**Background**

Distributors, repair shops and small assemblers get components loose, in trays or in cut lengths, but pick-and-place machines take only reels. They need a bench-top carrier taping machine: an operator places parts by hand in embossed carrier tape, and the machine closes the tape with cover film and winds it on a reel. We expect to build 120 a year.

**Goals**

- Run every EIA-481 tape width from 8 to 72 mm, part pitches of 4 to 40 mm, and pockets up to 16 mm deep.
- Keep up with 3,000 parts an hour at 40 mm pitch.
- Seal heat-activated film at up to 200 °C, with peel force within EIA-481.
- Change tape width in five minutes, without re-aligning the seams.
- Direct cost below €3,500.

**Constraints**

- Reels: 178 and 330 mm, with 13 mm bore. Empty tape weighs up to 3 kg a reel, filled tape 2 kg. Film comes on 76.2 mm cores, up to 1.5 kg a roll.
- With full 330 mm reels fitted: at most 2,000 mm long, 650 mm deep and 650 mm high.
- At most 50 kg, so that two people can lift it.
- 230 V, at most 400 W; dry air at 6 bar.
- Work surfaces beside the tape carry 50 N of trays and forearm anywhere. They must be conductive and earthed.
- An emergency stop in the seated operator's reach must cut motion and heat.
- Clean indoor room, one shift a day, 250 days a year.
- Our shop prints, mills, turns, routes, grinds, welds, cuts and folds sheet, and bends bar and tube. Regional suppliers cast, forge, mould, extrude, stamp, harden and coat. Drives, pneumatics and electrics come from catalogues.

The designer's answer:

**What the tape asks for**

EIA-481 puts the index holes 1.75 mm from one edge on every width. If that edge never moves, the hole counter, the start of the film and one seam stay set for good. I therefore fix the rear rail and move only the front one. Moving both rails about a centreline would shift all three at every change. Exchangeable tracks would mean eight sets and a new seam alignment each time.

3,000 parts an hour leaves 1.2 s a part. At 150 mm/s a 40 mm step takes 0.27 s. With 0.3 s of sealing, about 0.6 s remains for strokes and acceleration.

**Blades that lift, not a hot wheel**

A heated wheel seals moving tape well, but a hand-loading operator stops at random, and a wheel standing at 200 °C scorches the film. Two blades come down only when the tape is still. Each is 54 mm long, so seams at 40 mm pitch overlap by 14 mm.

A 12 mm cylinder with a 5.2 mm hexagonal rod has 90 mm² of pulling area, or 45 N at 5 bar. The return spring takes 9 N. The lever leaves (45 − 9) × 42/77 = 20 N at the blade. On a land of 0.4 × 54 mm that is 0.9 MPa. Whether this gives the right peel force must be tested.

Blades and anvils are O1 tool steel. The heater blocks are brass, with a 100 W cartridge each. Insulators of glass-filled PPS keep most of the heat out of the aluminium levers. An oil hole to each lever's sintered bush serves a duty of 3,000 × 8 × 250 = 6 million strokes a year.

**One knob for eight widths**

The front rail carries its own head, anvil, press lever and table, so the front seam moves with the tape's edge. A Tr16 × 4 screw drives it over 60 mm, which is 15 turns from 8 to 72 mm tape. The front ledge is 0.75 mm deep for tape under 32 mm and 4.75 mm from 32 mm up. The difference is one lead, so every width lies a whole number of turns from the stop.

The rail rides on two ball guides 606 mm apart, with carriages 31 mm long, of which 21.7 mm bears. Drag at the farther guide acts 321 mm from the screw. On plain slides with friction of 0.15 it would cause 2 × 0.15 × 321/21.7 = 4.4 times its own size in friction, and the rail would jam. At a ball guide's 0.01 the figure is 0.3.

A motor on the screw would save seconds at a changeover but add a drive and its control. The cost aim decides for a hand knob. It sits on the sloping front with the gauges, through a 30° universal joint. The joint turns unevenly within a turn, but whole turns stay exact.

**Pulling the tape**

A 50 mm polyurethane roller sits directly in line with a size 23 stepper. Two ball bearings press the tape's edges up against it. Each 10 mm cylinder gives 13 N at 2 bar, and its lever 13 × 41/17.5 = 30 N. With both rolls nearly empty I estimate 9 N of drag, so 60 N of nip needs friction of only 0.15. A 22-pin wheel in the index holes counts the real travel.

The take-up motor turns at 35 rpm, which at a 60 mm winding radius is 220 mm/s, faster than the feed. On a bare 50 mm hub it is 92 mm/s, slower than a step but above the mean of 33 mm/s, so slack is wound up between steps. A slip clutch on the spindle absorbs the difference. Its knurled nut sets tension by hand, for an estimated 0.05 to 0.15 N m.

**An overhung reel that must stay in line**

The 3 kg supply reel hangs about 135 mm to the side of its arm, which is 4 N m of twist. An open arm of 3 mm plate with a 3 mm rim has a torsion constant near 1,200 mm⁴. Over 391 mm it would let the spindle, 320 mm higher, swing some 5 mm out of line. A 1.5 mm back welded into the rim closes the section and raises the constant to about 83,000 mm⁴, so this share of the movement falls below 0.1 mm. The web is cut as an arm and a leg, because a one-piece L would waste most of its rectangle of plate.

**A frame that two people can lift**

The deck is routed from 10 mm 6061 plate and is the common seat for rails and guides. In steel it would weigh about 10 kg more, and the estimated 42 kg would pass the limit. It lies on folded DC01 aprons, welded to end plates and a rib. Two 9.5 mm steel straps take the feet. A cast bed would need a pattern and machining, and would be heavier.

The tables are 1.5 mm stainless steel, which conducts and does not shed paint onto parts. A 50 N load on a free corner gives 3 × 50/1.52² = 65 MPa.

**Processes for 120 a year**

No piece carries a mould, die or pattern. Sheet is laser-cut and folded, with bend radii mostly equal to the thickness. Levers, brackets and rails are milled from 6061 bar, with pocket corners that a cutter can reach. Spindles, housings and hubs are turned, with bearing seats open to the ends. Steel frames are powder-coated and aluminium is anodised, with threads masked. Ball guides, cylinders, valves, motors, micrometers, heaters and all electrics are bought.

**Order of assembly**

1. Weld the frame; add straps, three feet, supply arm, regulators, gauges and valves.
2. Hang the width screw under the deck, fit the guides, lower the deck and add the knob.
3. Press the drive pin into the front rail; fit both rails, then anvils, press levers, heads, film guide, counter and sensor.
4. Add the tables, then the control box and the fourth foot.
5. Fit feed drive, take-up, film spool and supply spindle.
6. Fit the electrics and close the lid.

**Check against the brief**

- Tape widths: met. The track runs from 8.4 to 72.4 mm.
- Pitch: met at 40 mm, by the 14 mm overlap. At 4 mm, a stroke at every step would heat each spot at least 13 times, so the control must skip strokes; this isn't shown yet.
- Pocket depth: met, with 18 mm under the tape. Guide carriages 1 mm nearer the track would stand 0.5 mm out from the front rail's face with their end caps, and leave 13.8 mm for pockets that reach right up to it. The caps therefore end 0.5 mm behind the face. That leaves no wall behind the carriages' outer screws, so those holes open to the rail's back.
- Rate: to be tested with an operator; feed and sealing take 0.57 s of the 1.2 s, and the strokes and acceleration must be timed.
- Sealing at 200 °C, peel force and daily duty: to be tested.
- Width change: to be timed. The front seam follows the rail, but the film's edge guide needs a hex key, and for narrow tape the sensor's fibre head must be moved in its slot.
- Reels and cores: met, with 12.7 mm arbors and a 76 mm film seat. The reel seats and the spool axle must first be slid into line with the track.
- Reel loads: to be tested. I estimate 0.12 mm of movement at the supply reel from its arm alone; the end plate's give has to be added.
- Size with full reels: met, at about 1,802 × 546 × 573 mm.
- Mass: 42 kg estimated, to be weighed.
- Power: met, at 300 W of the 400 W: 200 W for the heaters and 100 W for the rest. Air: met, with regulators for 5 and 2 bar from the 6 bar supply.
- Table load: to be tested. The 65 MPa is well below yield, but a free corner will sag by several millimetres. Earthing: to be measured. Anodising and paint lie in the path through the rails, so each table has its own earth lead to a stud on the frame. The front one is 140 mm long, as the rail's travel takes its studs up to 119 mm apart.
- Emergency stop: function met. It cuts motors, valves and heaters, and the heads rise when air vents. Reach: missed, as the button stands behind the track, 330 mm from the front table's edge and about 100 mm above the hot heads. It must move to the sloping front, beyond the table's end, where no arm crosses them; its contacts reach 47 mm in behind the slope, where the seal gauge's hose now runs, so that hose needs a new way. The frame is open below, so the button's 230 V contacts and longer leads must be enclosed there.
- Cost: not costed; parts and hours have to be priced before release. The hand knob, the absence of tooling and the catalogue drives serve it.

Some weak spots remain. A 330 mm take-up reel reaches 5.5 mm below the bench top, so the machine must stand at the bench's end. The buyer has yet to be asked whether that suits; if not, longer feet must lift it by 6 mm. The raised blades open only about 4.5 mm, but the hot shoes can be touched from above and the feed roller's nip has no guard. Guarding is therefore missed, and both need a risk assessment before sale. A fixed guard must cover the shoes and close the nip to fingers. Its shape has to be worked out, as it must leave the film's path free and let the front head move with its rail.

The model that follows has neither the moved button nor the guard yet. Both hold up its release, for safety.

design.py (build123d, millimetres) builds the pieces and their assembly, and ends with product, the parts list, where each made piece names the folder of its shop programs. Part 1 of 7:

FILE: design.py
"""Semi-automatic carrier taping machine for 8 to 72 mm tape. The tape runs toward +x; the operator sits at +y."""
from math import acos, cos, radians, sin, tan
from typing import NamedTuple

from build123d import *


PX, NX, PY, NY, UP, DOWN = (1, 0, 0), (-1, 0, 0), (0, 1, 0), (0, -1, 0), (0, 0, 1), (0, 0, -1)
CUT = Mode.SUBTRACT
HOME = Location()
SIDES = (-1, 1)  # rear (fixed rail), front (moving rail)
CAP, BUTTON, SUNK, GRUB = "ISO4762", "ISO7380", "ISO10642", "ISO4026"
PITCH = {3: 0.5, 4: 0.7, 5: 0.8, 6: 1, 8: 1.25, 14: 2}
CLEAR = {3: 3.4, 4: 4.5, 5: 5.5, 6: 6.6}
COUNTERBORE = {3: 6, 4: 8, 5: 10, 6: 11}
CLINCH = {3: (4.2, 6.3, 1.5), 4: (5.4, 7.9, 2)}  # hole, body, height
BEARINGS = {"625": (5, 8.5, 16, 5), "6001": (12, 17.1, 28, 8), "6901": (12, 15.8, 24, 6), "6902": (15, 19.2, 28, 7)}  # bore, inner ring, outside, width
BUSH_PRESS, DOWEL_PRESS = 0.03, 0.02  # sintered bushes are r7 outside; dowels' holes are reamed under size
HOUSING_PRESS, SHAFT_PRESS, RING_SLIDE = 0.01, 0.008, 0.01  # each ball bearing has one tight ring, in M7 or on m5; the other slides, in H7 or on g6
LEAD_IN, CIRCLIP_GROOVE = 0.4, 1.1
CIRCLIPS = {12: (11.5, 14.6), 15: (14.3, 18.2)}  # DIN 471: groove, outside
G18, G18_PITCH = 9.73, 0.907  # G1/8 pipe thread


def seat(at, way, across=None):
    """A frame at a point, with its z along way."""
    return Plane(at, x_dir=across or (PY if abs(way[0]) > 0.999 else Vector(PX) - Vector(way) * way[0]), z_dir=way).location


def paired(frames, x, out, z, way=PY, across=None):
    """The same seat on the rear and the front side; y counts outward from the track."""
    return [f * seat((x, s * out, z), (way[0], s * way[1], way[2]), across) for f, s in zip(frames, SIDES)]


def about(middle, size):
    return middle - size / 2, middle + size / 2


def polar(r, angle, z=0):
    return r * cos(radians(angle)), r * sin(radians(angle)), z


class Screws(NamedTuple):
    """A set of like screws. Each seat lies under a head, with its z pointing away from the work. Those in hubs and levers go in with thread locker."""
    kind: str
    d: int
    length: int
    seats: list

    def on(self, *frames):
        return self._replace(seats=[f * s for f in frames for s in self.seats])

    def pair(self, frames):
        rear = [seat((s.position.X, -s.position.Y, s.position.Z), ((w := s.z_axis.direction).X, -w.Y, w.Z)) for s in self.seats]
        return self._replace(seats=[frames[0] * s for s in rear] + [frames[1] * s for s in self.seats])

    def side(self, k):
        half = len(self.seats) // 2
        return self._replace(seats=self.seats[k * half:(k + 1) * half])


class Clamps(NamedTuple):
    """A row of wire entries along the x of its mouth; the wires leave along z."""
    mouth: Location
    count: int
    pitch: float = 5

    def poles(self):
        return [self.mouth * Pos((k - (self.count - 1) / 2) * self.pitch, 0) for k in range(self.count)]


def screws(kind, d, length, way, *points):
    return Screws(kind, d, length, [seat(p, way) for p in points])


def radial(kind, d, length, tip, z, *angles):
    """Screws that point at the z axis, with their tips at the radius tip."""
    return Screws(kind, d, length, [seat(polar(tip + length, a, z), polar(1, a), UP) for a in angles])


# ---------------------------------------------------------------- sizes: frame
THIN, SHEET, PLATE = 1.21, 1.52, 3.04
BRUSHED_R = 0.3  # on the cut edges of large sheet that a hand meets
BODY_X, BODY_Y = 371.5, (-196.5, 185.5)
FRAME_Z, KNEE_Z, DECK_Z, DECK_T = 40, 79, 130, 10
UNDER_Z = DECK_Z - DECK_T
SLOPE = 30  # aprons and console, from upright
SLOPE_RUN = (DECK_Z - KNEE_Z) * tan(radians(SLOPE))
SLOPE_OUT = (0, cos(radians(SLOPE)), sin(radians(SLOPE)))
INNER_X = (PLATE - BODY_X, BODY_X - SHEET)
DECK_Y, DECK_GAP, DECK_EDGE = (-152.5, 138.5), 0.5, 1.2
SOLE_Y, LEDGE_Y, DUCT_LEDGE_Y = (-163, 150), (-135.5, 124), -101.5  # free edges of the aprons
RIB_X = 88
BOX_X, BOX_Y, BOX_TOP = (175, 468), (-292, -121), 463.5
DUCT_X, DUCT_END_T = (RIB_X + SHEET, BOX_X[0]), 4.76
DUCT_HOLES = ((-161, 90), (-142, 66))
WINDOW_X, WINDOW_Y = (225, 292.5), (-76, 124)
STRAP_X, STRAP_W, STRAP_T, STRAP_END = 341, 60, 9.53, 19.5
FOOT_Y, FOOT_REAR_Y, FOOT_M = 166, (-177, -211), 14
FOOT_WEB_Z, FOOT_H, FOOT_TOP = 9, 14, 53  # the exit feet stand at the bench's end, and a 330 mm take-up reel hangs past it
FEET = [(s * STRAP_X, y) for s, rear in zip(SIDES, FOOT_REAR_Y) for y in (rear, FOOT_Y)]
STRAP_SCREWS = screws(CAP, 6, 10, UP, *[(-STRAP_X, y, FRAME_Z + PLATE) for y in (-87, 76)], *[(STRAP_X, y, FRAME_Z + SHEET) for y in (-85, 35.5)])
DECK_ROW = (-141, 130, -111)  # rear apron, front apron, duct
DECK_HOLES = [(-291, DECK_ROW[0]), (0, DECK_ROW[0]), (-291, DECK_ROW[1]), (0, DECK_ROW[1]), (309, DECK_ROW[1]), (110.5, DECK_ROW[2]), (155.5, DECK_ROW[2])]
DECK_SCREWS = screws(CAP, 4, 10, UP, *[(x, y, DECK_Z - 4.5) for x, y in DECK_HOLES])
DECK_NUTS = [seat((x, y, UNDER_Z - SHEET), DOWN) for x, y in DECK_HOLES]
TOOLING_HOLES, TOOLING_D = ((344, -66), (344, DECK_ROW[1])), 6
RIB_SCREWS = screws(BUTTON, 4, 10, NX, *[(RIB_X, y, z) for y, z in DUCT_HOLES])
STRIP_X, STRIP_Y, STRIP_DEEP = (-346, -336), (0, 100), 2.5

# ---------------------------------------------------------------- sizes: track (EIA-481 tape, set for 72 mm)
RAIL_X, RAIL_W, RAIL_TOP, RAIL_LIFT = 404, 25, 155, 0.5
TAPE_W, NARROWEST_TAPE, TAPE_PLAY, TAPE_SLOT = 72, 8, 0.4, 1.2
REAR_LEDGE, WIDE_LEDGE = 3.25, 4.75  # the largest pockets of each width hang between the rails' faces
NARROW_LEDGE, LEDGE_STEP = 0.75, 0.5  # tape under 32 mm has hardly any front flange, and runs on a lower step of the front ledge
STEP_RUN_OUT = (165, 180)  # from here on all tape runs at the anvils' level
RAIL_GAP = TAPE_W + TAPE_PLAY - REAR_LEDGE - WIDE_LEDGE
NARROWEST_GAP = NARROWEST_TAPE + TAPE_PLAY - REAR_LEDGE - NARROW_LEDGE
RAIL_FACE = (0, RAIL_GAP)
RAIL_MID = (-RAIL_W / 2, RAIL_GAP + RAIL_W / 2)
TAPE_Z = RAIL_TOP - TAPE_SLOT
PIN_ROOM_Z = TAPE_Z - 1.6
TRACK_Y = (-REAR_LEDGE, RAIL_GAP + WIDE_LEDGE)
TAPE_EDGE = TRACK_Y[0] + TAPE_PLAY / 2
FILM_EDGE = TAPE_EDGE + 2.6  # cover film of every width begins just past the index holes
RAIL_SCREWS = screws(CAP, 5, 25, UP, *[(x, -10, DECK_Z + 16) for x in (-200, 71, 336)])
RAIL_DOWELS, RAIL_DOWEL_D, RAIL_DOWEL_L = [Pos(x, RAIL_MID[0], DECK_Z) for x in (-345, 360)], 5, 12
RAIL_DOWEL_DEEP, RAIL_DOWEL_SLOT = RAIL_DOWEL_L / 2 + 0.5, (RAIL_DOWEL_D + 3, RAIL_DOWEL_D + 0.02)  # the dowel by the heads places the rail; the entry one stands in a slot, and only aims it
GUIDE_X, GUIDE_Y, GUIDE_L, GUIDE_PITCH, GUIDE_W, GUIDE_H = (-291, 315), 54, 115, 25, 12, 13
GUIDE_Z = DECK_Z - 2.5
CARRIAGE_Y, CARRIAGE_W, CARRIAGE_L, CARRIAGE_TOP = RAIL_GAP + 16, 27, 31, GUIDE_Z + GUIDE_H  # the end caps stay 0.5 behind the rail's face, out of the pockets' way
CARRIAGE_HOLES = [(x, y) for x in (-10, 10) for y in (-7.5, 7.5)]  # their screws are tightened with the track shut on a gauge strip
GUIDE_ROOF = GUIDE_Z + 8.5
GUIDE_AT = [Pos(x, GUIDE_Y, GUIDE_Z) for x in GUIDE_X]
GUIDE_SCREWS = screws(CAP, 3, 8, UP, *[(0, k * GUIDE_PITCH, 3.5) for k in range(-2, 3)])
CARRIAGE_SCREWS = screws(CAP, 3, 10, UP, *[(g + x, CARRIAGE_Y + y, CARRIAGE_TOP + 7) for g in GUIDE_X for x, y in CARRIAGE_HOLES][:-1])  # the front head's screw stands over the eighth hole
KEEPER_X, KEEPER_Y, KEEPER_SLOT, KEEPER_SLOT_Y = 150, 78, 11, (-6, 124)
KEEPER_AT, KEEPER_SHOULDER = Pos(KEEPER_X, KEEPER_Y, DECK_Z), -DECK_T - 0.2
KEEPER_SCREW = screws(CAP, 5, 30, UP, (0, 0, 19.5))
ANVIL_X, ANVIL_T, ANVIL_HOLES = (203, 276), 4, (218, 263.5)
ANVIL_AT = [Pos(ANVIL_X[0], y, TAPE_Z - ANVIL_T / 2) for y in RAIL_MID]  # set flush with the rails' faces once, before the heads go on
ANVIL_SCREWS = screws(BUTTON, 4, 16, UP, *[(x, y, TAPE_Z) for y in RAIL_MID for x in ANVIL_HOLES])
BARREL_D, BARREL_L, BARREL_POCKET_X, BARREL_ROOF = 19, 12, (235, 280), 147
TIE_X, TIE_T, TIE_PIN_Y = 349, 1.9, 84
TIE_AT = Pos(TIE_X, 0, RAIL_TOP)
TIE_SCREWS = screws(BUTTON, 4, 10, UP, (0, -18.5, TIE_T), (0, -9, TIE_T))
TABLE_X, TABLE_Y, TABLE_R, TABLE_NOTCH = ((-404, 86), (-391, 144)), ((-240, 0), (RAIL_GAP, 247)), 4, (-357, 90.5)
TABLE_HOLES = (((38, -17), (-304, -17)), ((76.5, 82), (-313.5, 82)))
TABLE_SCREWS = screws(CAP, 4, 8, UP, *[(x, y, RAIL_TOP + SHEET) for row in TABLE_HOLES for x, y in row])
SET_BACK = 3  # tables and entry guides are lined up with the rails in slots
SUPPORT_X, SUPPORT_L = -135.5, 400
SUPPORT_AT = [Pos(SUPPORT_X, -110.5, DECK_Z), Pos(SUPPORT_X, DECK_ROW[1], DECK_Z) * Rot(0, 0, 180)]
SUPPORT_SCREWS = screws(BUTTON, 5, 10, UP, (-100, 0, SHEET), (100, 0, SHEET))
ENTRY_HOLES, ENTRY_OUT, ENTRY_RISE = (30, 20.5), 17.5, 25
ENTRY_TONGUE_X, ENTRY_TONGUE_W, ENTRY_TONGUE_DROP = (17.5, 24.5), 3, SHEET + 0.25  # leads the tape's edge under the rear table, and clears 0.6 stock
ENTRY_AT = [Pos(-RAIL_X, RAIL_FACE[0], RAIL_TOP + SHEET), Pos(-RAIL_X, RAIL_FACE[1], RAIL_TOP)]  # the front one passes under the rear one
ENTRY_SCREWS = screws(CAP, 4, 10, UP, *[(x, ENTRY_OUT, THIN) for x in ENTRY_HOLES]).pair(ENTRY_AT)
LOCK_AT = Pos(-RAIL_X, RAIL_GAP + RAIL_W, DECK_Z)
LOCK_T, LOCK_W, LOCK_AXIS, LOCK_GAP, LOCK_L = 13, 20.5, (13, -4), 3, 65
LOCK_BLOCK_SCREWS = screws(CAP, 4, 25, PY, (LOCK_T / 2, 16, 7), (LOCK_T / 2, 16, 18))
LOCK_SCREW_AT = seat((-BODY_X - LOCK_GAP - LOCK_L, RAIL_GAP + RAIL_W + LOCK_AXIS[0], DECK_Z + LOCK_AXIS[1]), NX)

# ---------------------------------------------------------------- sizes: width drive
LEAD_X, LEAD_Z, LEAD_D, LEAD, JOURNAL = 30, 80, 16, 4, 10  # Tr16 x 4
LEAD_AT = seat((LEAD_X, 0, LEAD_Z), PY)
LEAD_ROOT, NUT_ROOT, FLANK_PLAY = LEAD_D - LEAD - 0.5, LEAD_D + 0.5, 0.05
LEAD_NECK, NUT_MOUTH = LEAD_ROOT - 0.1, NUT_ROOT + 0.5  # both threads are chamfered at 45 degrees past their roots, so that they end without a feather edge
JOURNAL_FLAT, BUSH_D, BUSH_L = JOURNAL / 2 - 0.5, 14, 10
SEAT_Y, SEAT_W, SEAT_T = (-30.5, 102.5), 45, 13  # inner faces
SEAT_AT = [Pos(LEAD_X, y, LEAD_Z) * Rot(0, 0, a) for y, a in zip(SEAT_Y, (180, 0))]
SEAT_SCREWS = screws(CAP, 5, 16, UP, *[(x, SEAT_T / 2, DECK_Z - 5.5 - LEAD_Z) for x in (-14, 14)])
NUT_Y, NUT_D, DOG_Y, DOG_D, DOG_Z = (77.5, 97.5), 30, 83.5, 8, (90, RAIL_TOP)  # the drive pin is pressed flush into the moving rail on the bench
DOG_EYE_D, DOG_EYE_FLOOR, DOG_SLOT = DOG_D + 0.1, DOG_Z[0] - 0.5, DOG_D + 2  # it floats in the nut, which it only keeps from turning
WIDTH_RANGE = (round(NARROWEST_GAP - RAIL_GAP), SEAT_Y[1] - NUT_Y[1])
STOP_WEB_Y = [DOG_Y + WIDTH_RANGE[0] - DOG_D / 2 - t for t in (4, 0)]  # a web across the deck's slot stops the pin at 8 mm tape
COLLAR_AT, COLLAR_L, COLLAR_D = LEAD_AT * Pos(0, 0, SEAT_Y[1] + SEAT_T + 0.2), 6.5, 23
COLLAR_END = COLLAR_AT.position.Y + COLLAR_L
COLLAR_SCREW = radial(GRUB, 3, 6, JOURNAL / 2, COLLAR_L / 2, 0)
CARDAN_Y, CARDAN_PIN_D, CROSS_PIN_L, TRUNNION_L = 134, 2.5, 14, 6
STUB_D, CARDAN_BLOCK_D, CARDAN_BLOCK_T, CARDAN_EYE_D = 6.5, 15, 5, CARDAN_PIN_D + 0.07
CUP_Z, CUP_BORE, CUP_FLOOR, CUP_GRIP_Z = (-6.5, 21.5), 16, 7, (7.5, 13.5)
GRIP_D, GRIP_FLUTES, GRIP_FLUTE_D, GRIP_FLUTE_DEEP = 33, 24, 3.6, 1
KNOB_AXIS = seat((LEAD_X, CARDAN_Y, LEAD_Z), SLOPE_OUT)
KNOB_REACH = (BODY_Y[1] - CARDAN_Y) * SLOPE_OUT[1] + (KNEE_Z - LEAD_Z) * SLOPE_OUT[2]
KNOB_AT = KNOB_AXIS * Pos(0, 0, KNOB_REACH)  # on the front slope
KNOB_NECK, KNOB_THREAD, KNOB_FOOT_D, KNOB_FLANGE_D, KNOB_FLANGE_Z, KNOB_BOSS = 12, 20, 26, 44, (7, 12, 14), 20
KNOB_Z, KNOB_D, KNOB_SHAFT_END = (KNOB_BOSS + 0.3, 39), 32, 34
KNOB_FLOOR, KNOB_MARK = KNOB_SHAFT_END + 1, KNOB_D / 2 - 1
CARDAN_AT = LEAD_AT * Pos(0, 0, CARDAN_Y)
CROSS_PIN_AT, TRUNNION_AT = seat(CARDAN_AT.position, UP), [seat(CARDAN_AT.position, way) for way in (NX, PX)]
CUP_SCREW = radial(GRUB, 4, 6, JOURNAL_FLAT, (CUP_GRIP_Z[1] + CUP_Z[1]) / 2, 90)
KNOB_SCREW = radial(GRUB, 4, 10, JOURNAL_FLAT, 28, 0)

# ---------------------------------------------------------------- sizes: air
GAUGE_AT = [Pos(x - LEAD_X, 0, 0) * KNOB_AT for x in (-291, 170)]
GAUGE_THREAD, GAUGE_L = 36, 35
GAUGE_SOCKET = Rot(0, 0, 25) * seat((16, 0, 5 - GAUGE_L), PX)
REGULATOR_Y, REGULATOR_Z, REGULATOR_THREAD = 126, 76, 33
REGULATOR_AT = [seat((x, REGULATOR_Y, REGULATOR_Z), way, across) for x, way, across in zip(INNER_X, (NX, PX), (NY, PY))]
REGULATOR_PORT_Z, REGULATOR_HALF = -26, 20
BONNET_D, BONNET_Z, BEAD_D, BEAD_Z, REGULATOR_KNOB_OUT = 26, (9, 16), 27, (14, 15), (2.5, 0)
REGULATOR_PORTS = [seat(polar(REGULATOR_HALF, a, REGULATOR_PORT_Z), polar(1, a), DOWN) for a in (180, 0, 90)]  # inlet, outlet, gauge
VALVE_PLATE_AT, VALVE_PLATE_T = seat((INNER_X[1], -28.5, 82), NX, NY), 6.35
VALVE_PLATE_SCREWS = screws(CAP, 4, 6, DOWN, (-57.5, 0, -SHEET), (57.5, 0, -SHEET))
VALVE_ON = [Pos(x, 0, VALVE_PLATE_T) for x in (-46, 18)]
VALVE_SCREWS = screws(CAP, 3, 20, UP, (-9, -6, 15), (9, 6, 15))
VALVE_AXIS, VALVE_STROKE, VALVE_END = seat((0, 0, 7.5), PX), 4, 42
VALVE_RANGE = {"seal": (0, VALVE_STROKE), "press": (-VALVE_STROKE, 0)}
VALVE_PORTS = [seat((-VALVE_STROKE, -10, 7.5), NY, NX), seat((0, 0, 15), UP), seat((VALVE_STROKE, 10, 7.5), PY)]  # supply, outlet, exhaust
HOSE_D, HOSE_BORE, HOSE_Y = 4, 2.5, 168  # hoses
FITTINGS = {G18: (13, 6, 14, 21), 5: (8, 3.5, 9, 17)}  # across flats, thread length, height of the sockets, their reach
GROMMET, MOUNT_H, TIE_PITCH = (14, 10), 4.6, 133  # hole, bore
HOSE_GROMMETS = [seat((RIB_X + SHEET, HOSE_Y, 52), PX), *[seat((BODY_X, y, z), PX) for y, z in ((-36, 110), (44, 55))]]
INLET_X, INLET_TILT = 265, 20
INLET_Y, INLET_Z = -43, 40
INLET_AT = seat((INLET_X, INLET_Y, INLET_Z), (0, -cos(radians(INLET_TILT)), sin(radians(INLET_TILT))))
INLET_THREAD, INLET_END, INLET_NUT_L, THROTTLE_SOCKET = (10, 1), 16.5, 13, seat((22, 0, 11), PX)
FILTER_D, FILTER_L, FILTER_Z, FILTER_CLIP_AT = 13, 54, 10, Pos(319, -11, FRAME_Z)  # on the exit strap, in reach from below
FILTER_AT = FILTER_CLIP_AT * seat((0, 0, FILTER_Z), PY)
FILTER_SOCKETS = [seat((0, 0, s * FILTER_L / 2), (0, 0, s)) for s in SIDES]  # inlet, outlet
FILTER_SCREW = screws(SUNK, 3, 8, UP, (0, 0, 3.2))
INLET_SCREWS = screws(BUTTON, 3, 8, NY, *[(INLET_X, -RAIL_W - PLATE, z) for z in (135, 143)])

# ---------------------------------------------------------------- sizes: sealing heads
HEAD_AT = [Pos(307, -12.5, RAIL_TOP), Pos(311, 79.5, RAIL_TOP)]
PIVOT_Z, HEAD_LIFT = 23, 2.5
PIVOT_D, PIVOT_BUSH_D, PIVOT_BUSH_L, STEM_D, INSULATOR_D, SHOE_PIN_D = 8, 12, 12, 10, 10, 4
LEVER_AT = [h * Pos(0, 0, PIVOT_Z) * Rot(0, HEAD_LIFT, 0) for h in HEAD_AT]
BRACKET_X, BRACKET_H, SPINDLE_ROOM_Z, CHEEKS = (-16.5, 18.5), 33, 15, ((0, 10), (36.5, 42.5), (56, 64.5))
BRACKET_SOLE = -2  # beside the rail the sole steps down, and the step is held against the rail's back to square the head
BRACKET_STEP_Y = [RAIL_W - abs(h.position.Y - face) for h, face in zip(HEAD_AT, RAIL_FACE)]
LEVER_Y, LEVER_HALF, LEVER_BOSS_Y, OIL_HOLE_D, OIL_HOLE_X = (20, 33), 10, 41, 4.2, (0, -7.5)
SHOE_X, SHOE_Y, SHOE_HALF, SHOE_ENDS, SHOE_PIN_X = -77, (2, 6), 6.5, (-24.5, 24.5), 15
SHOE_EYE_X, SHOE_PIN_L, SHOE_PIN_IN = (-2.5, 0), 24, 4.5  # the insulator's place in the rear and the front block
SHOE_AT = [f * Pos(SHOE_X - x, s * y, 0) for f, s, x, y in zip(LEVER_AT, SIDES, SHOE_EYE_X, SHOE_Y)]
HEATER_D, HEATER_L, HEATER_TAIL, HEATER_Z, PROBE_TAIL, PROBE_Z = 6.5, 40, 8, -12.5, 10, 5
BLADE_T, BLADE_LAND = 3.5, 0.4
BLADE_REACH = [abs(f.position.Y - face) - SHOE_HALF for f, face in zip(SHOE_AT, RAIL_FACE)]  # each land comes down along its anvil's edge, beside the pockets of any width
LAND_Z, BLADE_LIP, BLADE_BEVEL, BLADE_ROOT, LIP_ROOT_D = -PIVOT_Z - TAPE_SLOT, 3.7, 30, 0.762, 3.175
PIN_START, PIN_END, SEAM_RANGE = (-9, -5), 48, (-0.5, 3.4)
PIN_THREAD, PIN_THREAD_Y = (PIVOT_D, 0.75), (PIN_START[0], CHEEKS[0][1] + 2)  # the rear pin screws into its bracket
PIN_FLATS, PIN_FLATS_Y, REAR_SEAM_RANGE = 8, (CHEEKS[1][1] + 1, PIN_END), (-0.5, 0.5)  # a flat of its hexagon moves the rear seam 0.125
RAM_X, RAM_Y, TONGUE_T, ROD_WASHER_T = -42, 27.5, 6, 2
RAM_AT, RAM_PIVOT = paired(HEAD_AT, RAM_X, RAM_Y, BRACKET_SOLE, UP), PIVOT_Z - BRACKET_SOLE
RAM_TOP = RAM_PIVOT + (LEVER_HALF + (4.5 - RAM_X) * sin(radians(HEAD_LIFT))) / cos(radians(HEAD_LIFT))  # the washer's rim lies on the raised lever
RAM_STROKE = RAM_TOP - RAM_PIVOT - LEVER_HALF
RAM_L, RAM_BORE, RAM_PORT_X, RAM_HOLES = 28, 12, -8, (-9.5, 9.5)
RAM_PORT = seat((RAM_PORT_X, 0, -RAM_L), DOWN)
ROD_FLATS, PULL_L, PULL_THREAD_L = 5.2, 25, 7
ROD_END = RAM_TOP + ROD_WASHER_T - PULL_L  # under the lever, which is free to swing up once the pull screw is out
LIFT_SPRING_D = (7, 8.4)
LIFT_SPRING_L = RAM_PIVOT + ((-LIFT_SPRING_D[1] / 2 - RAM_X) * sin(radians(HEAD_LIFT)) - LEVER_HALF) / cos(radians(HEAD_LIFT))
BRACKET_SCREWS = screws(CAP, 4, 40, UP, (-12.5, 5, BRACKET_H), (13.5, 5, BRACKET_H))
RAM_SCREWS = screws(CAP, 3, 14, UP, *[(RAM_X + x, RAM_Y, TONGUE_T) for x in RAM_HOLES])
PIN_SCREW = screws(GRUB, 3, 12, PX, (STEM_D / 2 + 12, sum(CHEEKS[1]) / 2, PIVOT_Z))
STEM_SCREW = screws(GRUB, 4, 5, UP, (0, sum(CHEEKS[2]) / 2, BRACKET_H))
BLADE_SCREWS = screws(SUNK, 3, 10, NY, *[(x, -SHOE_HALF - BLADE_T, -5.5) for x in (-21, 21)])
SHOE_SCREW_OUT, CROSS_HOLE_D = 9.25, 4.1  # the screw crosses the insulator like a pin, and its tip seats on the brass beyond
SHOE_SCREWS = [screws(GRUB, 4, 14, UP, (SHOE_EYE_X[0], 0, SHOE_SCREW_OUT)), screws(GRUB, 4, 14, NX, (SHOE_EYE_X[1] - SHOE_SCREW_OUT, 0, 0))]
HEATER_SCREWS = [screws(GRUB, 3, 3, NY, (5.5, -HEATER_D / 2 - 3, HEATER_Z)), screws(GRUB, 3, 3, UP, *[(x, 0, HEATER_Z + HEATER_D / 2 + 3) for x in (-17, 17)])]
SHOE_COLLAR_AT, SHOE_COLLAR_D, SHOE_COLLAR_L = paired(LEVER_AT, SHOE_X, LEVER_BOSS_Y, 0, across=UP), 16, 10
SHOE_COLLAR_SCREW = radial(GRUB, 3, 4, INSULATOR_D / 2, SHOE_COLLAR_L / 2, 0)
LEAD_ARM_X, LEAD_ARM_Y, LEAD_ARM_Z = (BRACKET_X[1] - 4.76, BRACKET_X[1]), (46, 98), (3, 15)
LEAD_ARM_SCREW = screws(CAP, 3, 10, PX, (BRACKET_X[1], 52, 9))
POST_OUT, POST_NUT_H, POST_SLEEVE_D = 15, 3.2, 5
LEAD_POST = screws(CAP, 4, 25, PX, (BRACKET_X[1] + POST_OUT, 93, 9))

# ---------------------------------------------------------------- sizes: film guide, counter, sensor
FILM_AT = Pos(174, 0, RAIL_TOP)
FILM_HALF, FILM_POST_Y, FILM_END_Y = 10.5, (-53, -RAIL_W), (79, 100)
LOW_BAR_Z, LOW_BAR_D, TOP_BAR_Z, TOP_BAR_D = 11, 12, 31, 10
MICROMETER_TIP, BARREL_SCALE_D, THIMBLE_Z = CHEEKS[2][1] - PIN_END, 10.2, 16
TOP_BAR_Y, BAR_SPRING_L = (-38, FILM_END_Y[1] - MICROMETER_TIP), 12
FILM_GUIDE_Y, FILM_GUIDE_BORE, FILM_RANGE = ((FILM_EDGE - 8, FILM_EDGE), (19, 32)), LOW_BAR_D + 0.1, (-2, 2)
FILM_POST_SCREWS = screws(CAP, 4, 30, NY, (0, -47, -17), (0, -47, -7))
LOW_BAR_SCREWS = screws(CAP, 4, 5, PX, *[(LOW_BAR_D / 2 + 5, y, LOW_BAR_Z) for y in (-47, -30)])
END_BLOCK_SCREW = screws(CAP, 4, 8, NX, (-LOW_BAR_D / 2 - 8, sum(FILM_END_Y) / 2, LOW_BAR_Z))
FILM_STEM_SCREW = screws(CAP, 4, 10, NX, (-15, FILM_END_Y[1] - 4.5, TOP_BAR_Z))
FILM_GUIDE_SCREWS = screws(CAP, 3, 6, PX, *[(TOP_BAR_D / 2 + 6, sum(y) / 2, TOP_BAR_Z) for y in FILM_GUIDE_Y])
LAY_X, LAY_D, LAY_CAP_Y, LAY_SPIGOT, LAY_CAP_PRESS = 193.5, 5, (95, 101), 4, 0.03
SADDLE_AT = [Pos(LAY_X, y, RAIL_TOP) for y in (-18, 84)]
SADDLE_H, LAY_ROOM = 10, LAY_D + 0.2
SADDLE_SCREWS = screws(CAP, 3, 16, UP, (-5.3, 0, SADDLE_H), (5.3, 0, SADDLE_H))
LAY_SCREW = screws(GRUB, 3, 5, UP, (0, 0, LAY_D + 5))
COUNTER_AT, COUNTER_HALF, COUNTER_BACK = Pos(125, 0, RAIL_TOP), 18, -60
COUNTER_SHELF, COUNTER_FOOT, HOOD_Y, HOOD_LOW, HOOD_TOP = 1, 5.5, (-33, 8), 6, 42.5
HINGE_Y, HINGE_Z, HINGE_W, HINGE_PIN_D, HINGE_PIN_L = -28.2, 4.5, 6, 3, 24  # the counter lies on the rail by its weight, and rides up over a tape's end
HINGE_LUG_HALF, HINGE_EYE_D, HINGE_LIFT = 8, HINGE_PIN_D + 0.07, 5.88
WHEEL_PINS, WHEEL_Y, WHEEL_Z, ENCODER_Y = 22, TAPE_EDGE + 1.75, 13.2, -8  # EIA-481 index holes: 1.5 at 4, 1.75 from the edge
WHEEL_D, WHEEL_ROOT_D, WHEEL_T, WHEEL_TIP, ENCODER_D, ENCODER_L = 30, 26, 0.9, 0.3, 20, 16
WHEEL_AT = COUNTER_AT * seat((0, ENCODER_Y, WHEEL_Z), PY, DOWN)
COUNTER_SCREWS = screws(CAP, 4, 12, NY, (-13, -RAIL_W - 5, -15), (13, -RAIL_W - 5, -15))
HOLDER_SCREW = screws(CAP, 4, 10, UP, (0, -50, COUNTER_FOOT))
ENCODER_SCREW = screws(GRUB, 3, 6, UP, (0, ENCODER_Y - 6, WHEEL_Z + 16))
WHEEL_SCREW = radial(GRUB, 3, 3, 1.7, 2.8, 180)
HOOD_SCREWS = Screws(BUTTON, 3, 5, [seat((s * COUNTER_HALF, ENCODER_Y - 8, 26), (s, 0, 0)) for s in SIDES])
SENSOR_AT, SENSOR_POST_D, SENSOR_FLAT = Pos(91, -32, RAIL_TOP), 8, 3
SENSOR_ARM_X, SENSOR_ARM_Z, FIBRE_Y, FIBRE_L = (-8.5, -2.5), (30, 38), 54, 15
LENS_D, LENS_L, LENS_THREAD_L = 5, 12, 3
SENSOR_FOOT_SCREWS = screws(CAP, 4, 20, NY, (-8, -8, -10.5), (8, -8, -10.5))
SENSOR_POST_SCREW = screws(CAP, 4, 5, NY, (0, -9, -5))
SENSOR_ARM_SCREW = screws(CAP, 4, 12, PX, (SENSOR_FLAT, 0, 57))
FIBRE_AT = SENSOR_AT * Pos(sum(SENSOR_ARM_X) / 2, FIBRE_Y, SENSOR_ARM_Z[1])

# ---------------------------------------------------------------- sizes: feed and press levers
ROLLER_X, ROLLER_Z, ROLLER_D, ROLLER_Y, CORE_D = 415, 179, 50, (-16, 84), 38
TYRE_BORE = CORE_D + 0.06  # room for the glue
FEED_AT = seat((ROLLER_X, 0, ROLLER_Z), PY)
WALL_Y = BOX_Y[1] - SHEET
SPINE_X, SPINE_Z, SPINE_T = (383.5, 464.5), (44, 459), 7.94
SPINE_Y = WALL_Y - SPINE_T
FEED_HOUSING_Y = (SPINE_Y - 8, -32)
FEED_D, ROLLER_FLAT, COUPLING_FLAT, FEED_GROOVE = BEARINGS["6902"][0], 7, -3.5, (FEED_HOUSING_Y[0] - CIRCLIP_GROOVE, FEED_HOUSING_Y[0])
FEED_SCREW_R = 23  # the washers stay inside the flange's rim, over which the stepper mount slides
FEED_SCREWS = screws(CAP, 4, 16, DOWN, *[polar(FEED_SCREW_R, a, FEED_HOUSING_Y[0] - 0.8) for a in range(0, 360, 90)])
ROLLER_SCREW = radial(GRUB, 5, 10, ROLLER_FLAT, -23.5, 0)
STEPPER_HOLES, STEPPER_PILOT = [(x * 23.57, y * 23.57) for x in SIDES for y in SIDES], 38.1  # NEMA 23
STEPPER_W, STEPPER_L, STEPPER_FLANGE, STEPPER_SHAFT_L = 56.4, 56, 5, 21
STEPPER_MOUNT_W, STEPPER_MOUNT_L, FEED_FLANGE_D, FEED_FLANGE_ROOM = 60, 53, 56, 13.5
PILOT_BORE, KEY_HOLE_D = STEPPER_PILOT + 0.05, 5.5
STEPPER_AT = FEED_AT * Pos(0, 0, SPINE_Y - STEPPER_MOUNT_L) * Rot(0, 0, 180)
COUPLING_L, COUPLING_HUB = 30, 10  # each shaft ends where its hub does, and leaves the beam free
COUPLING_AT = STEPPER_AT * Pos(0, 0, STEPPER_SHAFT_L - COUPLING_HUB)
FEED_SHAFT_END = COUPLING_AT.position.Y + COUPLING_L - COUPLING_HUB
COUPLING_SCREWS = screws(GRUB, 4, 8, PX, (11.5, 0, COUPLING_HUB / 2), (11.5, 0, COUPLING_L - COUPLING_HUB / 2))
STEPPER_SCREWS = screws(CAP, 4, 65, DOWN, *[(x, y, -STEPPER_FLANGE) for x, y in STEPPER_HOLES])
PRESS_X, PRESS_Z, PRESS_FORK, FORK_ROOF = 397.5, 141, (9, 19), 148.5
PRESS_AT = [Pos(PRESS_X, y, PRESS_Z) for y in RAIL_FACE]
NIP_X, NIP_Z = ROLLER_X - PRESS_X, ROLLER_Z - ROLLER_D / 2 - BEARINGS["625"][2] / 2 - PRESS_Z
PRESS_LEVER_Y, PRESS_TONGUE_Y, PRESS_PIN_D, PRESS_THREAD = (8.5, 24, 33), (PRESS_FORK[0] + 0.1, PRESS_FORK[1] - 0.1), 5, (15, 1)
PRESS_EYE_D, NIP_Y, NIP_D, NIP_BOSS_D = PRESS_PIN_D + 0.1, (0, 5), BEARINGS["625"][0], 7.5  # the nips are flush with the rails' faces
PRESS_LEG_X, PRESS_RAM_Y, PRESS_RAM_Z, PRESS_STROKE = (23.5, 33.5), 20, -41, 4
PRESS_RAM_AT = [f * Rot(0, 0, a) for f, a in zip(paired(PRESS_AT, PRESS_LEG_X[0], PRESS_RAM_Y, PRESS_RAM_Z, PX, UP), (0, 115))]
PRESS_PORT = (9, 0, 37)
PRESS_BLOCK_X, PRESS_BLOCK_LOW, PRESS_BLOCK_W = (-17.5, 1.5), -49, 24.5
STEADY_X, STEADY_Z, STEADY_L, STEADY_ROOM = -6.5, -28.5, 19, 19.5
STEADY_THREAD, STEADY_THREAD_Z, STEADY_NECK_Z = (8, 1), (-5, -1.1), (1.2, 7.5)
PRESS_BLOCK_SCREWS = screws(CAP, 4, 25, UP, (-12.5, 9.5, 7.5), (-12.5, 19.5, 7.5))  # the inner one stands clear of the ledge
NIP_SCREW = screws(GRUB, 3, 3, UP, (NIP_X, 27, NIP_Z + NIP_D / 2 + 3))

# ---------------------------------------------------------------- sizes: reel arms and spindles
ARBOR_D, ARBOR_FLAT, SPINDLE_D = 12.7, 5.9, 12  # EIA-481 reel bore 13
REEL_FACE = TRACK_Y[0] - 2  # a reel with 2 mm flanges that is seated here is in line with the track
TAKEUP_SLIDE, SUPPLY_SLIDE = (-4.5, 30.5), (-18, 1.5)  # each seat slides on its spindle as far as the flat under its screw goes
ARM_T, TAKEUP_TILT, TAKEUP_ARM, TAKEUP_ARM_W = 12, 14, (-315, 30), 70
TAKEUP_X, TAKEUP_Z = 706, 159.5
TAKEUP_AT = seat((TAKEUP_X, 0, TAKEUP_Z), PY) * Rot(0, 0, -TAKEUP_TILT)
ARM_BACK = SPINE_Y - ARM_T
TAKEUP_HOUSING_Y, TAKEUP_SPIGOT, TAKEUP_SHAFT_Y = (-144, -79), 35, (-170, 190)
BELT_Y, BELT_D, PULLEY_D, PULLEY_W, PULLEY_PITCH_D, BELT_SPAN = -159, 3, 25, 6, 24, 281
BELT_WEDGE, BELT_FLOOR_D = 40, 20
TAKEUP_ARM_SCREWS = screws(CAP, 6, 16, DOWN, *[(x - BELT_SPAN, y, ARM_BACK + 3) for x in (-19, 19) for y in (-14, 14)])
TAKEUP_HOUSING_SCREWS = screws(CAP, 5, 16, DOWN, (0, -24, ARM_BACK + 5.5), (0, 24, ARM_BACK + 5.5))
ARM_EDGE_HOLE = screws(CAP, 4, 6, NY, (-10, -TAKEUP_ARM_W / 2, SPINE_Y - ARM_T / 2))  # for an optional tape guide
PULLEY_SCREWS = radial(CAP, 4, 10, SPINDLE_D / 2, -152, 180, 270)
TAKEUP_DISC_SCREW = radial(CAP, 5, 12, ARBOR_FLAT, -52, 270)
WINDER_POST, WINDER_HOLES = 30, [(x, y) for x in (-10, 10) for y in (-28, 28)]
WINDER_AT = TAKEUP_AT * Pos(-BELT_SPAN, 0, ARM_BACK - WINDER_POST - PLATE)
WINDER_POSTS = [seat((x - BELT_SPAN, y, ARM_BACK), DOWN) for x, y in WINDER_HOLES]
WINDER_PLATE_SCREWS = screws(CAP, 4, 10, DOWN, *[(x, y, 0) for x, y in WINDER_HOLES])
WINDER_OFF, WINDER_BORE = 7, 6.02
WINDER_TAPS = [(x - WINDER_OFF, y) for x, y, _ in (polar(15.5, a) for a in (60, 180, 300))]
WINDER_SCREWS = screws(BUTTON, 3, 6, UP, *[(x, y, PLATE) for x, y in WINDER_TAPS])
WINDER_PULLEY_AT = TAKEUP_AT * Pos(-BELT_SPAN, 0, BELT_Y)
WINDER_PULLEY_Z, WINDER_PULLEY_SCREW = (-10, 4.5), radial(GRUB, 3, 8, 2.5, -6, 0)  # it ends 12 short of the arm, so that the endless belt goes on and off in place
CLUTCH_FACES, CLUTCH_D, CLUTCH_JOURNAL, CLUTCH_FLAT, CLUTCH_THREAD = about(BELT_Y, PULLEY_W), 24, 8, 3.3, (6, 1)
CLUTCH_JOURNAL_Y = (CLUTCH_FACES[0] - 1.7, CLUTCH_FACES[1] + 0.5)
CLUTCH_NUT_Y, CLUTCH_THREAD_Y = (TAKEUP_SHAFT_Y[0], CLUTCH_JOURNAL_Y[0]), (TAKEUP_SHAFT_Y[0], CLUTCH_JOURNAL_Y[0] - 1.5)
CLUTCH_SPRING_D, CLUTCH_SEAT_D, CLUTCH_SPRING_Y, CLUTCH_TURNS = (15, 20), (10, 20.4), (CLUTCH_FACES[0] - 4.5, CLUTCH_FACES[0] - THIN), 2.5
SUPPLY_X, SUPPLY_Z, SUPPLY_Y = -766, 402, -92
SUPPLY_AT = seat((SUPPLY_X, 0, SUPPLY_Z), PY)
SUPPLY_ARM_Z, SUPPLY_LEG, SUPPLY_RIM, SUPPLY_RIM_T, ROOT_Y, ROOT_LIP = (30.5, 133), 45.5, 14.29, 3, -155, 16.5
SUPPLY_HEEL, SUPPLY_THROAT, SUPPLY_WEB_Y = 25, 13, (SUPPLY_Y - PLATE, SUPPLY_Y)
SUPPLY_SEAM_Z, WELD_STEP = SUPPLY_ARM_Z[1] + SUPPLY_THROAT, SUPPLY_RIM_T / 2  # the web covers half of the rim, and the weld rounds the step
SUPPLY_RIM_Y = (SUPPLY_WEB_Y[0] - SUPPLY_RIM, SUPPLY_WEB_Y[0])
SUPPLY_BACK_Y, SUPPLY_EYE_D = (SUPPLY_RIM_Y[0], SUPPLY_RIM_Y[0] + SHEET), 22  # the back closes the arm into a box, against the overhung reel's twist
SUPPLY_BEARING_Y, SUPPLY_DISC_Y = (SUPPLY_Y, -71), -5
SUPPLY_SHOULDER, SUPPLY_GROOVE = SUPPLY_BEARING_Y[1] + BEARINGS["6001"][3], (SUPPLY_Y - CIRCLIP_GROOVE, SUPPLY_Y)
ROOT_HOLES = [(y, z) for y in (-138, -119) for z in (58, 106)]
ROOT_SCREWS = screws(CAP, 6, 14, NX, *[(-BODY_X - PLATE, y, z) for y, z in ROOT_HOLES])
SUPPLY_HOUSING_SCREWS = screws(CAP, 4, 12, DOWN, (-19, 0, SUPPLY_Y - PLATE), (19, 0, SUPPLY_Y - PLATE))
SUPPLY_DISC_SCREWS = screws(CAP, 4, 20, UP, *[polar(12, a, 6.5) for a in (60, 180, 300)])
SUPPLY_HUB_SCREW = radial(GRUB, 5, 10, ARBOR_FLAT, 4.5, 0)  # in the boss, which stays outside the housing
SUPPLY_HOUSING_D, SUPPLY_HUB_D, DRAG_Y = 50, 34, -37
DRAG_ON, DRAG_THREAD, DRAG_BORE, DRAG_SLOT = seat((0, 0, DRAG_Y), PX), (8, 1), 5, (1.587, 1)
DRAG_SCREW_Z, DRAG_SPRING_Z = (19.5, 31), (21.5, 29)  # from the spindle's axis
OIL_PLUG = radial(BUTTON, 4, 6, 19, -60, 270)
TAKEUP_FACE, SUPPLY_FACE, SUPPLY_END, CLAMP_Y = -32, 11, 216, (18, 26)
TAKEUP_DISC_Y, SUPPLY_HUB_Y, SUPPLY_HOUSING_END, HUB_BORE = (-64, TAKEUP_FACE), (-43, SUPPLY_DISC_Y), -26, ARBOR_D + 0.05
ARBOR_AT = [TAKEUP_AT * Rot(0, 0, 270), SUPPLY_AT * Rot(0, 0, 90)]  # x points to the clamp's screw
CLAMP_AT = [f * Pos(0, 0, y) for f, y in zip(ARBOR_AT, CLAMP_Y)]
STAR_T, STAR_D, STAR_TIP, STAR_TOOTH, STAR_TEETH, STAR_GIVE = 6.35, 150, 93.5, 30, 6, 3
CLAMP_BOSS_Z, CLAMP_COLLAR_Z, CLAMP_COLLAR_D, SLEEVE_D, SLEEVE_NECK, SLEEVE_BORE = 19.5, (56, 70), 38, 26, 24, ARBOR_D + 0.1
SLEEVE_HEAD_D, SLEEVE_FLATS = 31, 27  # the flats drive the star disc, and let it slide
STAR_SCREWS = screws(SUNK, 4, 12, DOWN, *[polar(30, a) for a in (0, 120, 240)])
SLEEVE_SCREW = radial(GRUB, 4, 6, SLEEVE_NECK / 2, sum(CLAMP_COLLAR_Z) / 2, 90)
CLAMP_SCREW_L = 20
CLAMP_SCREW_ON = seat((ARBOR_D / 2 + CLAMP_SCREW_L, 0, sum(CLAMP_COLLAR_Z) / 2), PX)
SPOOL_X, SPOOL_Z, SPOOL_SPACER = 554, 438, 3.42
SPOOL_AT = seat((SPOOL_X, 0, SPOOL_Z), PY)
SPOOL_ARM_Y = (SPINE_Y - SPOOL_SPACER - ARM_T, SPINE_Y - SPOOL_SPACER)
SPOOL_ROOT_X, SPOOL_ROOT_HALF, SPOOL_POST_END, SPOOL_AXLE_END = (400 - SPOOL_X, 450 - SPOOL_X), 18, -55, 147
SPOOL_HUB_Y, SPOOL_HUB_D, SPOOL_BEARING_IN, FLANGE_D = (-27.5, 85.5), 48, 1, 230
SPOOL_COLLAR_L, BRAKE_T, AXLE_FLAT = 8, 3.42, 5  # flats keep the brake washers from turning
SPOOL_COLLAR_Y = (SPOOL_HUB_Y[0] - BRAKE_T - SPOOL_COLLAR_L, 116)
SPOOL_IN_LINE = FILM_EDGE - SPOOL_HUB_Y[0] - PLATE  # drawn so far out of its post, the axle puts the inner flange at the film's edge
SPOOL_ARM_SCREWS = screws(CAP, 5, 20, DOWN, *[(x - SPOOL_X, y, SPOOL_ARM_Y[0] + 2.5) for x in (409, 441) for y in (-10, 10)])
SPOOL_POST_SCREWS = screws(CAP, 5, 16, DOWN, (0, -12.5, SPOOL_ARM_Y[0] + 5.5), (0, 12.5, SPOOL_ARM_Y[0] + 5.5))
AXLE_SCREW = radial(CAP, 5, 16, SPINDLE_D / 2, -84, 270)
SPOOL_COLLAR_SCREW = radial(CAP, 4, 8, AXLE_FLAT, SPOOL_COLLAR_L / 2, 0)
FLANGE_SCREWS = screws(SUNK, 3, 10, DOWN, *[polar(20, a, SPOOL_HUB_Y[0]) for a in (60, 180, 300)])
CORE_Y, OUTER_FLANGE_T, CORE_RING_T, CORE_SLEEVE_D, CORE_SLEEVE_END = 6.5, 4.76, 5, 67, 49.5
CORE_AT = SPOOL_AT * Pos(0, 0, CORE_Y)
CORE_SCREWS = screws(SUNK, 4, 20, DOWN, *[polar(30, a, -CORE_RING_T) for a in (60, 180, 300)])
CORE_SCREW_L = 35
CORE_SCREW_ON = seat((SPOOL_HUB_D / 2 + CORE_SCREW_L, 0, 19.5), PX)

# ---------------------------------------------------------------- sizes: control box
CONSOLE_X, CONSOLE_Y, BOX_SEAM_Z = 381, -195, 52
CONSOLE_Z = BOX_TOP - (BOX_Y[1] - CONSOLE_Y) / tan(radians(SLOPE))
CONSOLE_AT = seat((0, CONSOLE_Y, BOX_TOP), SLOPE_OUT, NX)
SCREEN_AT, SCREEN_CUT = CONSOLE_AT * Pos(-260, -55), (143, 63)
ROCKER_AT, ROCKER_CUT = CONSOLE_AT * Pos(-353.5, -64) * Rot(0, 0, 90), (28.5, 22)
CONTROLLER_X, CONTROLLER_CUT = 422, (45, 45)
CONTROLLER_AT = [seat((CONTROLLER_X, BOX_Y[1], z), PY, NX) for z in (305, 365)]
STOP_X, STOP_Z = 220, 298
STOP_AT = seat((STOP_X, BOX_Y[1], STOP_Z), PY, NX)
MAINS_AT, MAINS_CUT = seat((BOX_X[1], -250, 262), PX, PY), (27.5, 32)  # IEC 60320 C14
PEDAL_AT = seat((BOX_X[0], -172, 146), NX)  # foot switch socket
BORDER_W, LID_PLAY, PANEL_PLAY, PANEL_CLAMP_H, M12_HOLE = 18, 0.3, 0.4, 8, 12.4
BOX_W, BOX_H = BOX_X[1] - BOX_X[0], BOX_TOP - FRAME_Z
LID_AT = Pos(sum(BOX_X) / 2, BOX_Y[0], FRAME_Z + BOX_H / 2)
LID_HALF, LID_LIP = BOX_W / 2 - SHEET - LID_PLAY, 18
LID_SCREWS = Screws(BUTTON, 3, 6, [seat((s * BOX_W / 2, 11, z), (s, 0, 0)) for s in SIDES for z in (-170, 170)])
LID_NUTS = [s * seat((0, 0, -2 * SHEET - LID_PLAY), DOWN) for s in LID_SCREWS.seats]
BOX_DECK_SCREWS = screws(CAP, 5, 12, NY, *[(x, WALL_Y, DECK_Z - DECK_T / 2) for x in (200, 280, 360)])
BOX_DUCT_SCREWS = screws(BUTTON, 4, 6, PX, *[(BOX_X[0] + SHEET, y, z) for y, z in DUCT_HOLES])
SPINE_STUDS = [seat((x, BOX_Y[1], z), NY) for x, z in ((391, 132), (457, 146), (391, 222), (457, 222), (391, 404), (457, 404), (391, 450))]
GEAR_POST, GEAR_POST_D = 10, 7.1
GEAR_AT, GEAR_X, GEAR_Z = seat((0, BOX_Y[1] - GEAR_POST - SHEET, 0), NY), (184, 378), (50, 332)
GEAR_HOLES, GEAR_WINDOW = [(x, z) for x in (191, 371) for z in (58, 324)], ((323, 355), (158, 243))
GEAR_POSTS = [seat((x, BOX_Y[1], z), NY) for x, z in GEAR_HOLES]
GEAR_SCREWS = screws(BUTTON, 4, 8, UP, *[(x, z, 0) for x, z in GEAR_HOLES])
DIN_ON, DIN_L, DIN_H = [Pos(240, 220), Pos(283, 85)], (112, 170), 7.5
DIN_SCREWS = Screws(BUTTON, 4, 6, [f * Pos(s * (length / 2 - 15), 0, 1) for f, length in zip(DIN_ON, DIN_L) for s in SIDES])
RAIL_DEVICES = {  # width, height, depth, height of the nose, depth of the shoulders
    "Rail stop": (5, 44, 28, 30, 12), "Controller": (26, 90, 60, 86, 58), "Power supply": (55, 90, 90, 70, 52), "Breaker": (18, 85, 68, 45, 44), "Fibre amplifier": (10, 60, 30, 34, 27),
    "Terminal": (5.2, 48.6, 29, 24, 27), "Earth terminal": (5.2, 48.6, 29, 24, 27), "Winder relay": (6.2, 80, 78, 34, 27), "Heater relay": (6.2, 80, 78, 34, 27)}
RAIL_ROWS = (["Rail stop", "Controller", "Power supply", "Breaker", "Rail stop"],
             ["Rail stop", "Fibre amplifier", *["Terminal"] * 15, "Winder relay", "Rail stop", *["Terminal"] * 5, *["Earth terminal"] * 3, *["Heater relay"] * 2, "Rail stop"])
BRIDGES, BRIDGE_Y = {"Sensor bridge": (1, 4), "Return bridge": (2, 5, 9, 11, 15), "Line bridge": (16, 17), "Neutral bridge": (18, 19, 20)}, 3  # the terminals that each joins
DRIVER_ON = Pos(311, 220)
DRIVER_SCREWS = screws(BUTTON, 4, 8, UP, (0, -39.5, 3), (0, 39.5, 3))
TRUNK_ON, TRUNK_L, TRUNK_W, TRUNK_H, TRUNK_PITCH = Pos(280, 140), 180, 25, 60, 20
TRUNK_SCREWS = screws(BUTTON, 4, 6, UP, (-50, 0, 1.5), (50, 0, 1.5))
GEAR_NUTS = [seat((s.position.X, s.position.Y, -SHEET), DOWN) for s in DIN_SCREWS.seats + TRUNK_SCREWS.on(TRUNK_ON).seats + DRIVER_SCREWS.on(DRIVER_ON).seats]

# ---------------------------------------------------------------- sizes: wiring
CLAMPS = {  # the wire entries of each unit
    "Terminal": [Clamps(seat((0, y, 34.5), UP), 1) for y in (18, -18)],  # toward the trunking, toward the machine
    "relay": [Clamps(seat((0, y, 34.5), UP, NY), 2, 9) for y in (28.5, -28.5)],  # coil, contact
    "Controller": [Clamps(seat((x, y, 67.5), UP, NY), poles, 3.81) for x, y, poles in ((-6, -22, 8), (6, -22, 6), (0, 28, 4))],  # supply and inputs, outputs, screen
    "Power supply": [Clamps(seat((x, -45, 42), NY), poles) for x, poles in ((-14, 4), (16, 3))],  # 24 V, mains
    "Breaker": [Clamps(seat((0, s * 42.5, 28), (0, s, 0)), 2, 9) for s in (1, -1)],
    "Fibre amplifier": [Clamps(seat((0, y, 34.5), UP), poles, 4) for y, poles in ((24, 2), (-24, 1))],  # sending and receiving fibre, lead
    "Stepper driver": [Clamps(seat((0, y, 55), UP, NY), poles) for y, poles in ((-17, 5), (17, 4))],  # supply and signals, motor
    "Temperature controller": [Clamps(seat((x, y, -84), DOWN, NY), poles, 6.5) for x, y, poles in ((14, 0, 6), (-14, -10, 2))],  # supply, alarm and output; thermocouple
    "Touch screen": [Clamps(seat((45, -15, -30), DOWN), 4, 3.81)],
    "Stop button contacts": [Clamps(seat((0, y, -47), DOWN), poles, 7) for y, poles in ((-8, 4), (12, 2))],  # 24 V, heaters
}
SWITCH_TABS, INLET_TABS = ((0, -5.5), (0, 5.5), (10, -5.5), (10, 5.5)), ((-7, 3), (7, 3), (0, 7))
EARTH_STUDS = [*[seat((BOX_X[1], y, 222), NX) for y in (-258, -232)], seat((440, BOX_Y[0], 130), PY), seat((BODY_X, -107, 92), NX),  # supply, rail, lid, frame
               *[seat((-160, BODY_Y[k] - s * SHEET, 62), (0, s, 0)) for k, s in enumerate(SIDES)], *[seat((-100, y, RAIL_TOP + SHEET), DOWN) for y in (-222, 225)]]  # aprons, tables
PEDAL_PINS, PEDAL_TAIL = ((-2.7, 0), (2.7, 0)), 11.5
LUG_T, LOOM_D, PROBE_LEAD_D, VALVE_LEAD_X = 0.8, 5, 2.2, 326
SHOE_EARTH_SCREW = screws(BUTTON, 3, 5, PY, (BLADE_SCREWS.seats[1].position.X, SHOE_HALF + LUG_T, BLADE_SCREWS.seats[1].position.Z))
FUSE_D, FUSE_L, FUSE_DROP = 5, 25, 7.5
FUSE_X, FUSE_Z = BLADE_SCREWS.seats[0].position.X, BLADE_SCREWS.seats[0].position.Z - FUSE_DROP
FUSE_SCREW = screws(BUTTON, 3, 5, PY, (FUSE_X, SHOE_HALF + LUG_T, FUSE_Z + FUSE_DROP))
LEAD_CLIP_X, LEAD_CLIP_Y, LEAD_CLIP_T, LEAD_CLIP_REACH = -27, sum(LEVER_Y) / 2, 1.2, 10.5
LEAD_CLIP_EYE = LOOM_D / 2 + LEAD_CLIP_T
LEAD_CLIP_SCREW = screws(BUTTON, 4, 8, UP, (LEAD_CLIP_X + LEAD_CLIP_REACH, LEAD_CLIP_Y, LEVER_HALF + 2 * LEAD_CLIP_T))
LEAD_GROMMETS = [seat((BOX_X[0], -205, 160), NX), seat((VALVE_LEAD_X, BOX_Y[1], 52), PY)]  # sensors, valves
GLAND_AT = [seat((334, WALL_Y, 169), NY), seat((345, BOX_Y[1], 220), PY)]  # the rear head's has its dome inside the box; the front head's loom passes under the cover film
TIE_MOUNTS = [  # what each is stuck on, and where
    *[("Front apron", Pos(10 + k * TIE_PITCH, HOSE_Y, FRAME_Z + SHEET)) for k in (2, 1, 0, -1, -2)], *[("Exit end plate", seat((STRAP_X - 5, y, FRAME_Z + SHEET), UP, PY)) for y in (10, 72)],
    *[("Gear plate", GEAR_AT * seat((x, z, 0), UP, PY)) for x, z in ((290, 318), (367, 240), (367, 190))],
    *[("Box base", seat((BOX_X[0] + SHEET, -262, z), PX, UP)) for z in (240, 100)], ("Box base", Pos(380, -255, FRAME_Z + SHEET)), ("Box base", seat((BOX_X[0], -132, 150), NX)),
    ("Box cover", seat((BOX_X[1] - SHEET, -262, 345), NX, UP)), ("Box base", seat((BOX_X[0] + SHEET, -240, 315), PX, UP)), ("Box cover", seat((410, -262, BOX_TOP - SHEET), DOWN)),
    ("Temperature controller", CONTROLLER_AT[0] * seat(((CONTROLLER_CUT[0] - PANEL_PLAY) / 2, 0, -69), PX))]
ENCODER_LEAD, HOOD_GROMMET = (8.5, 12), (6.4, 4)
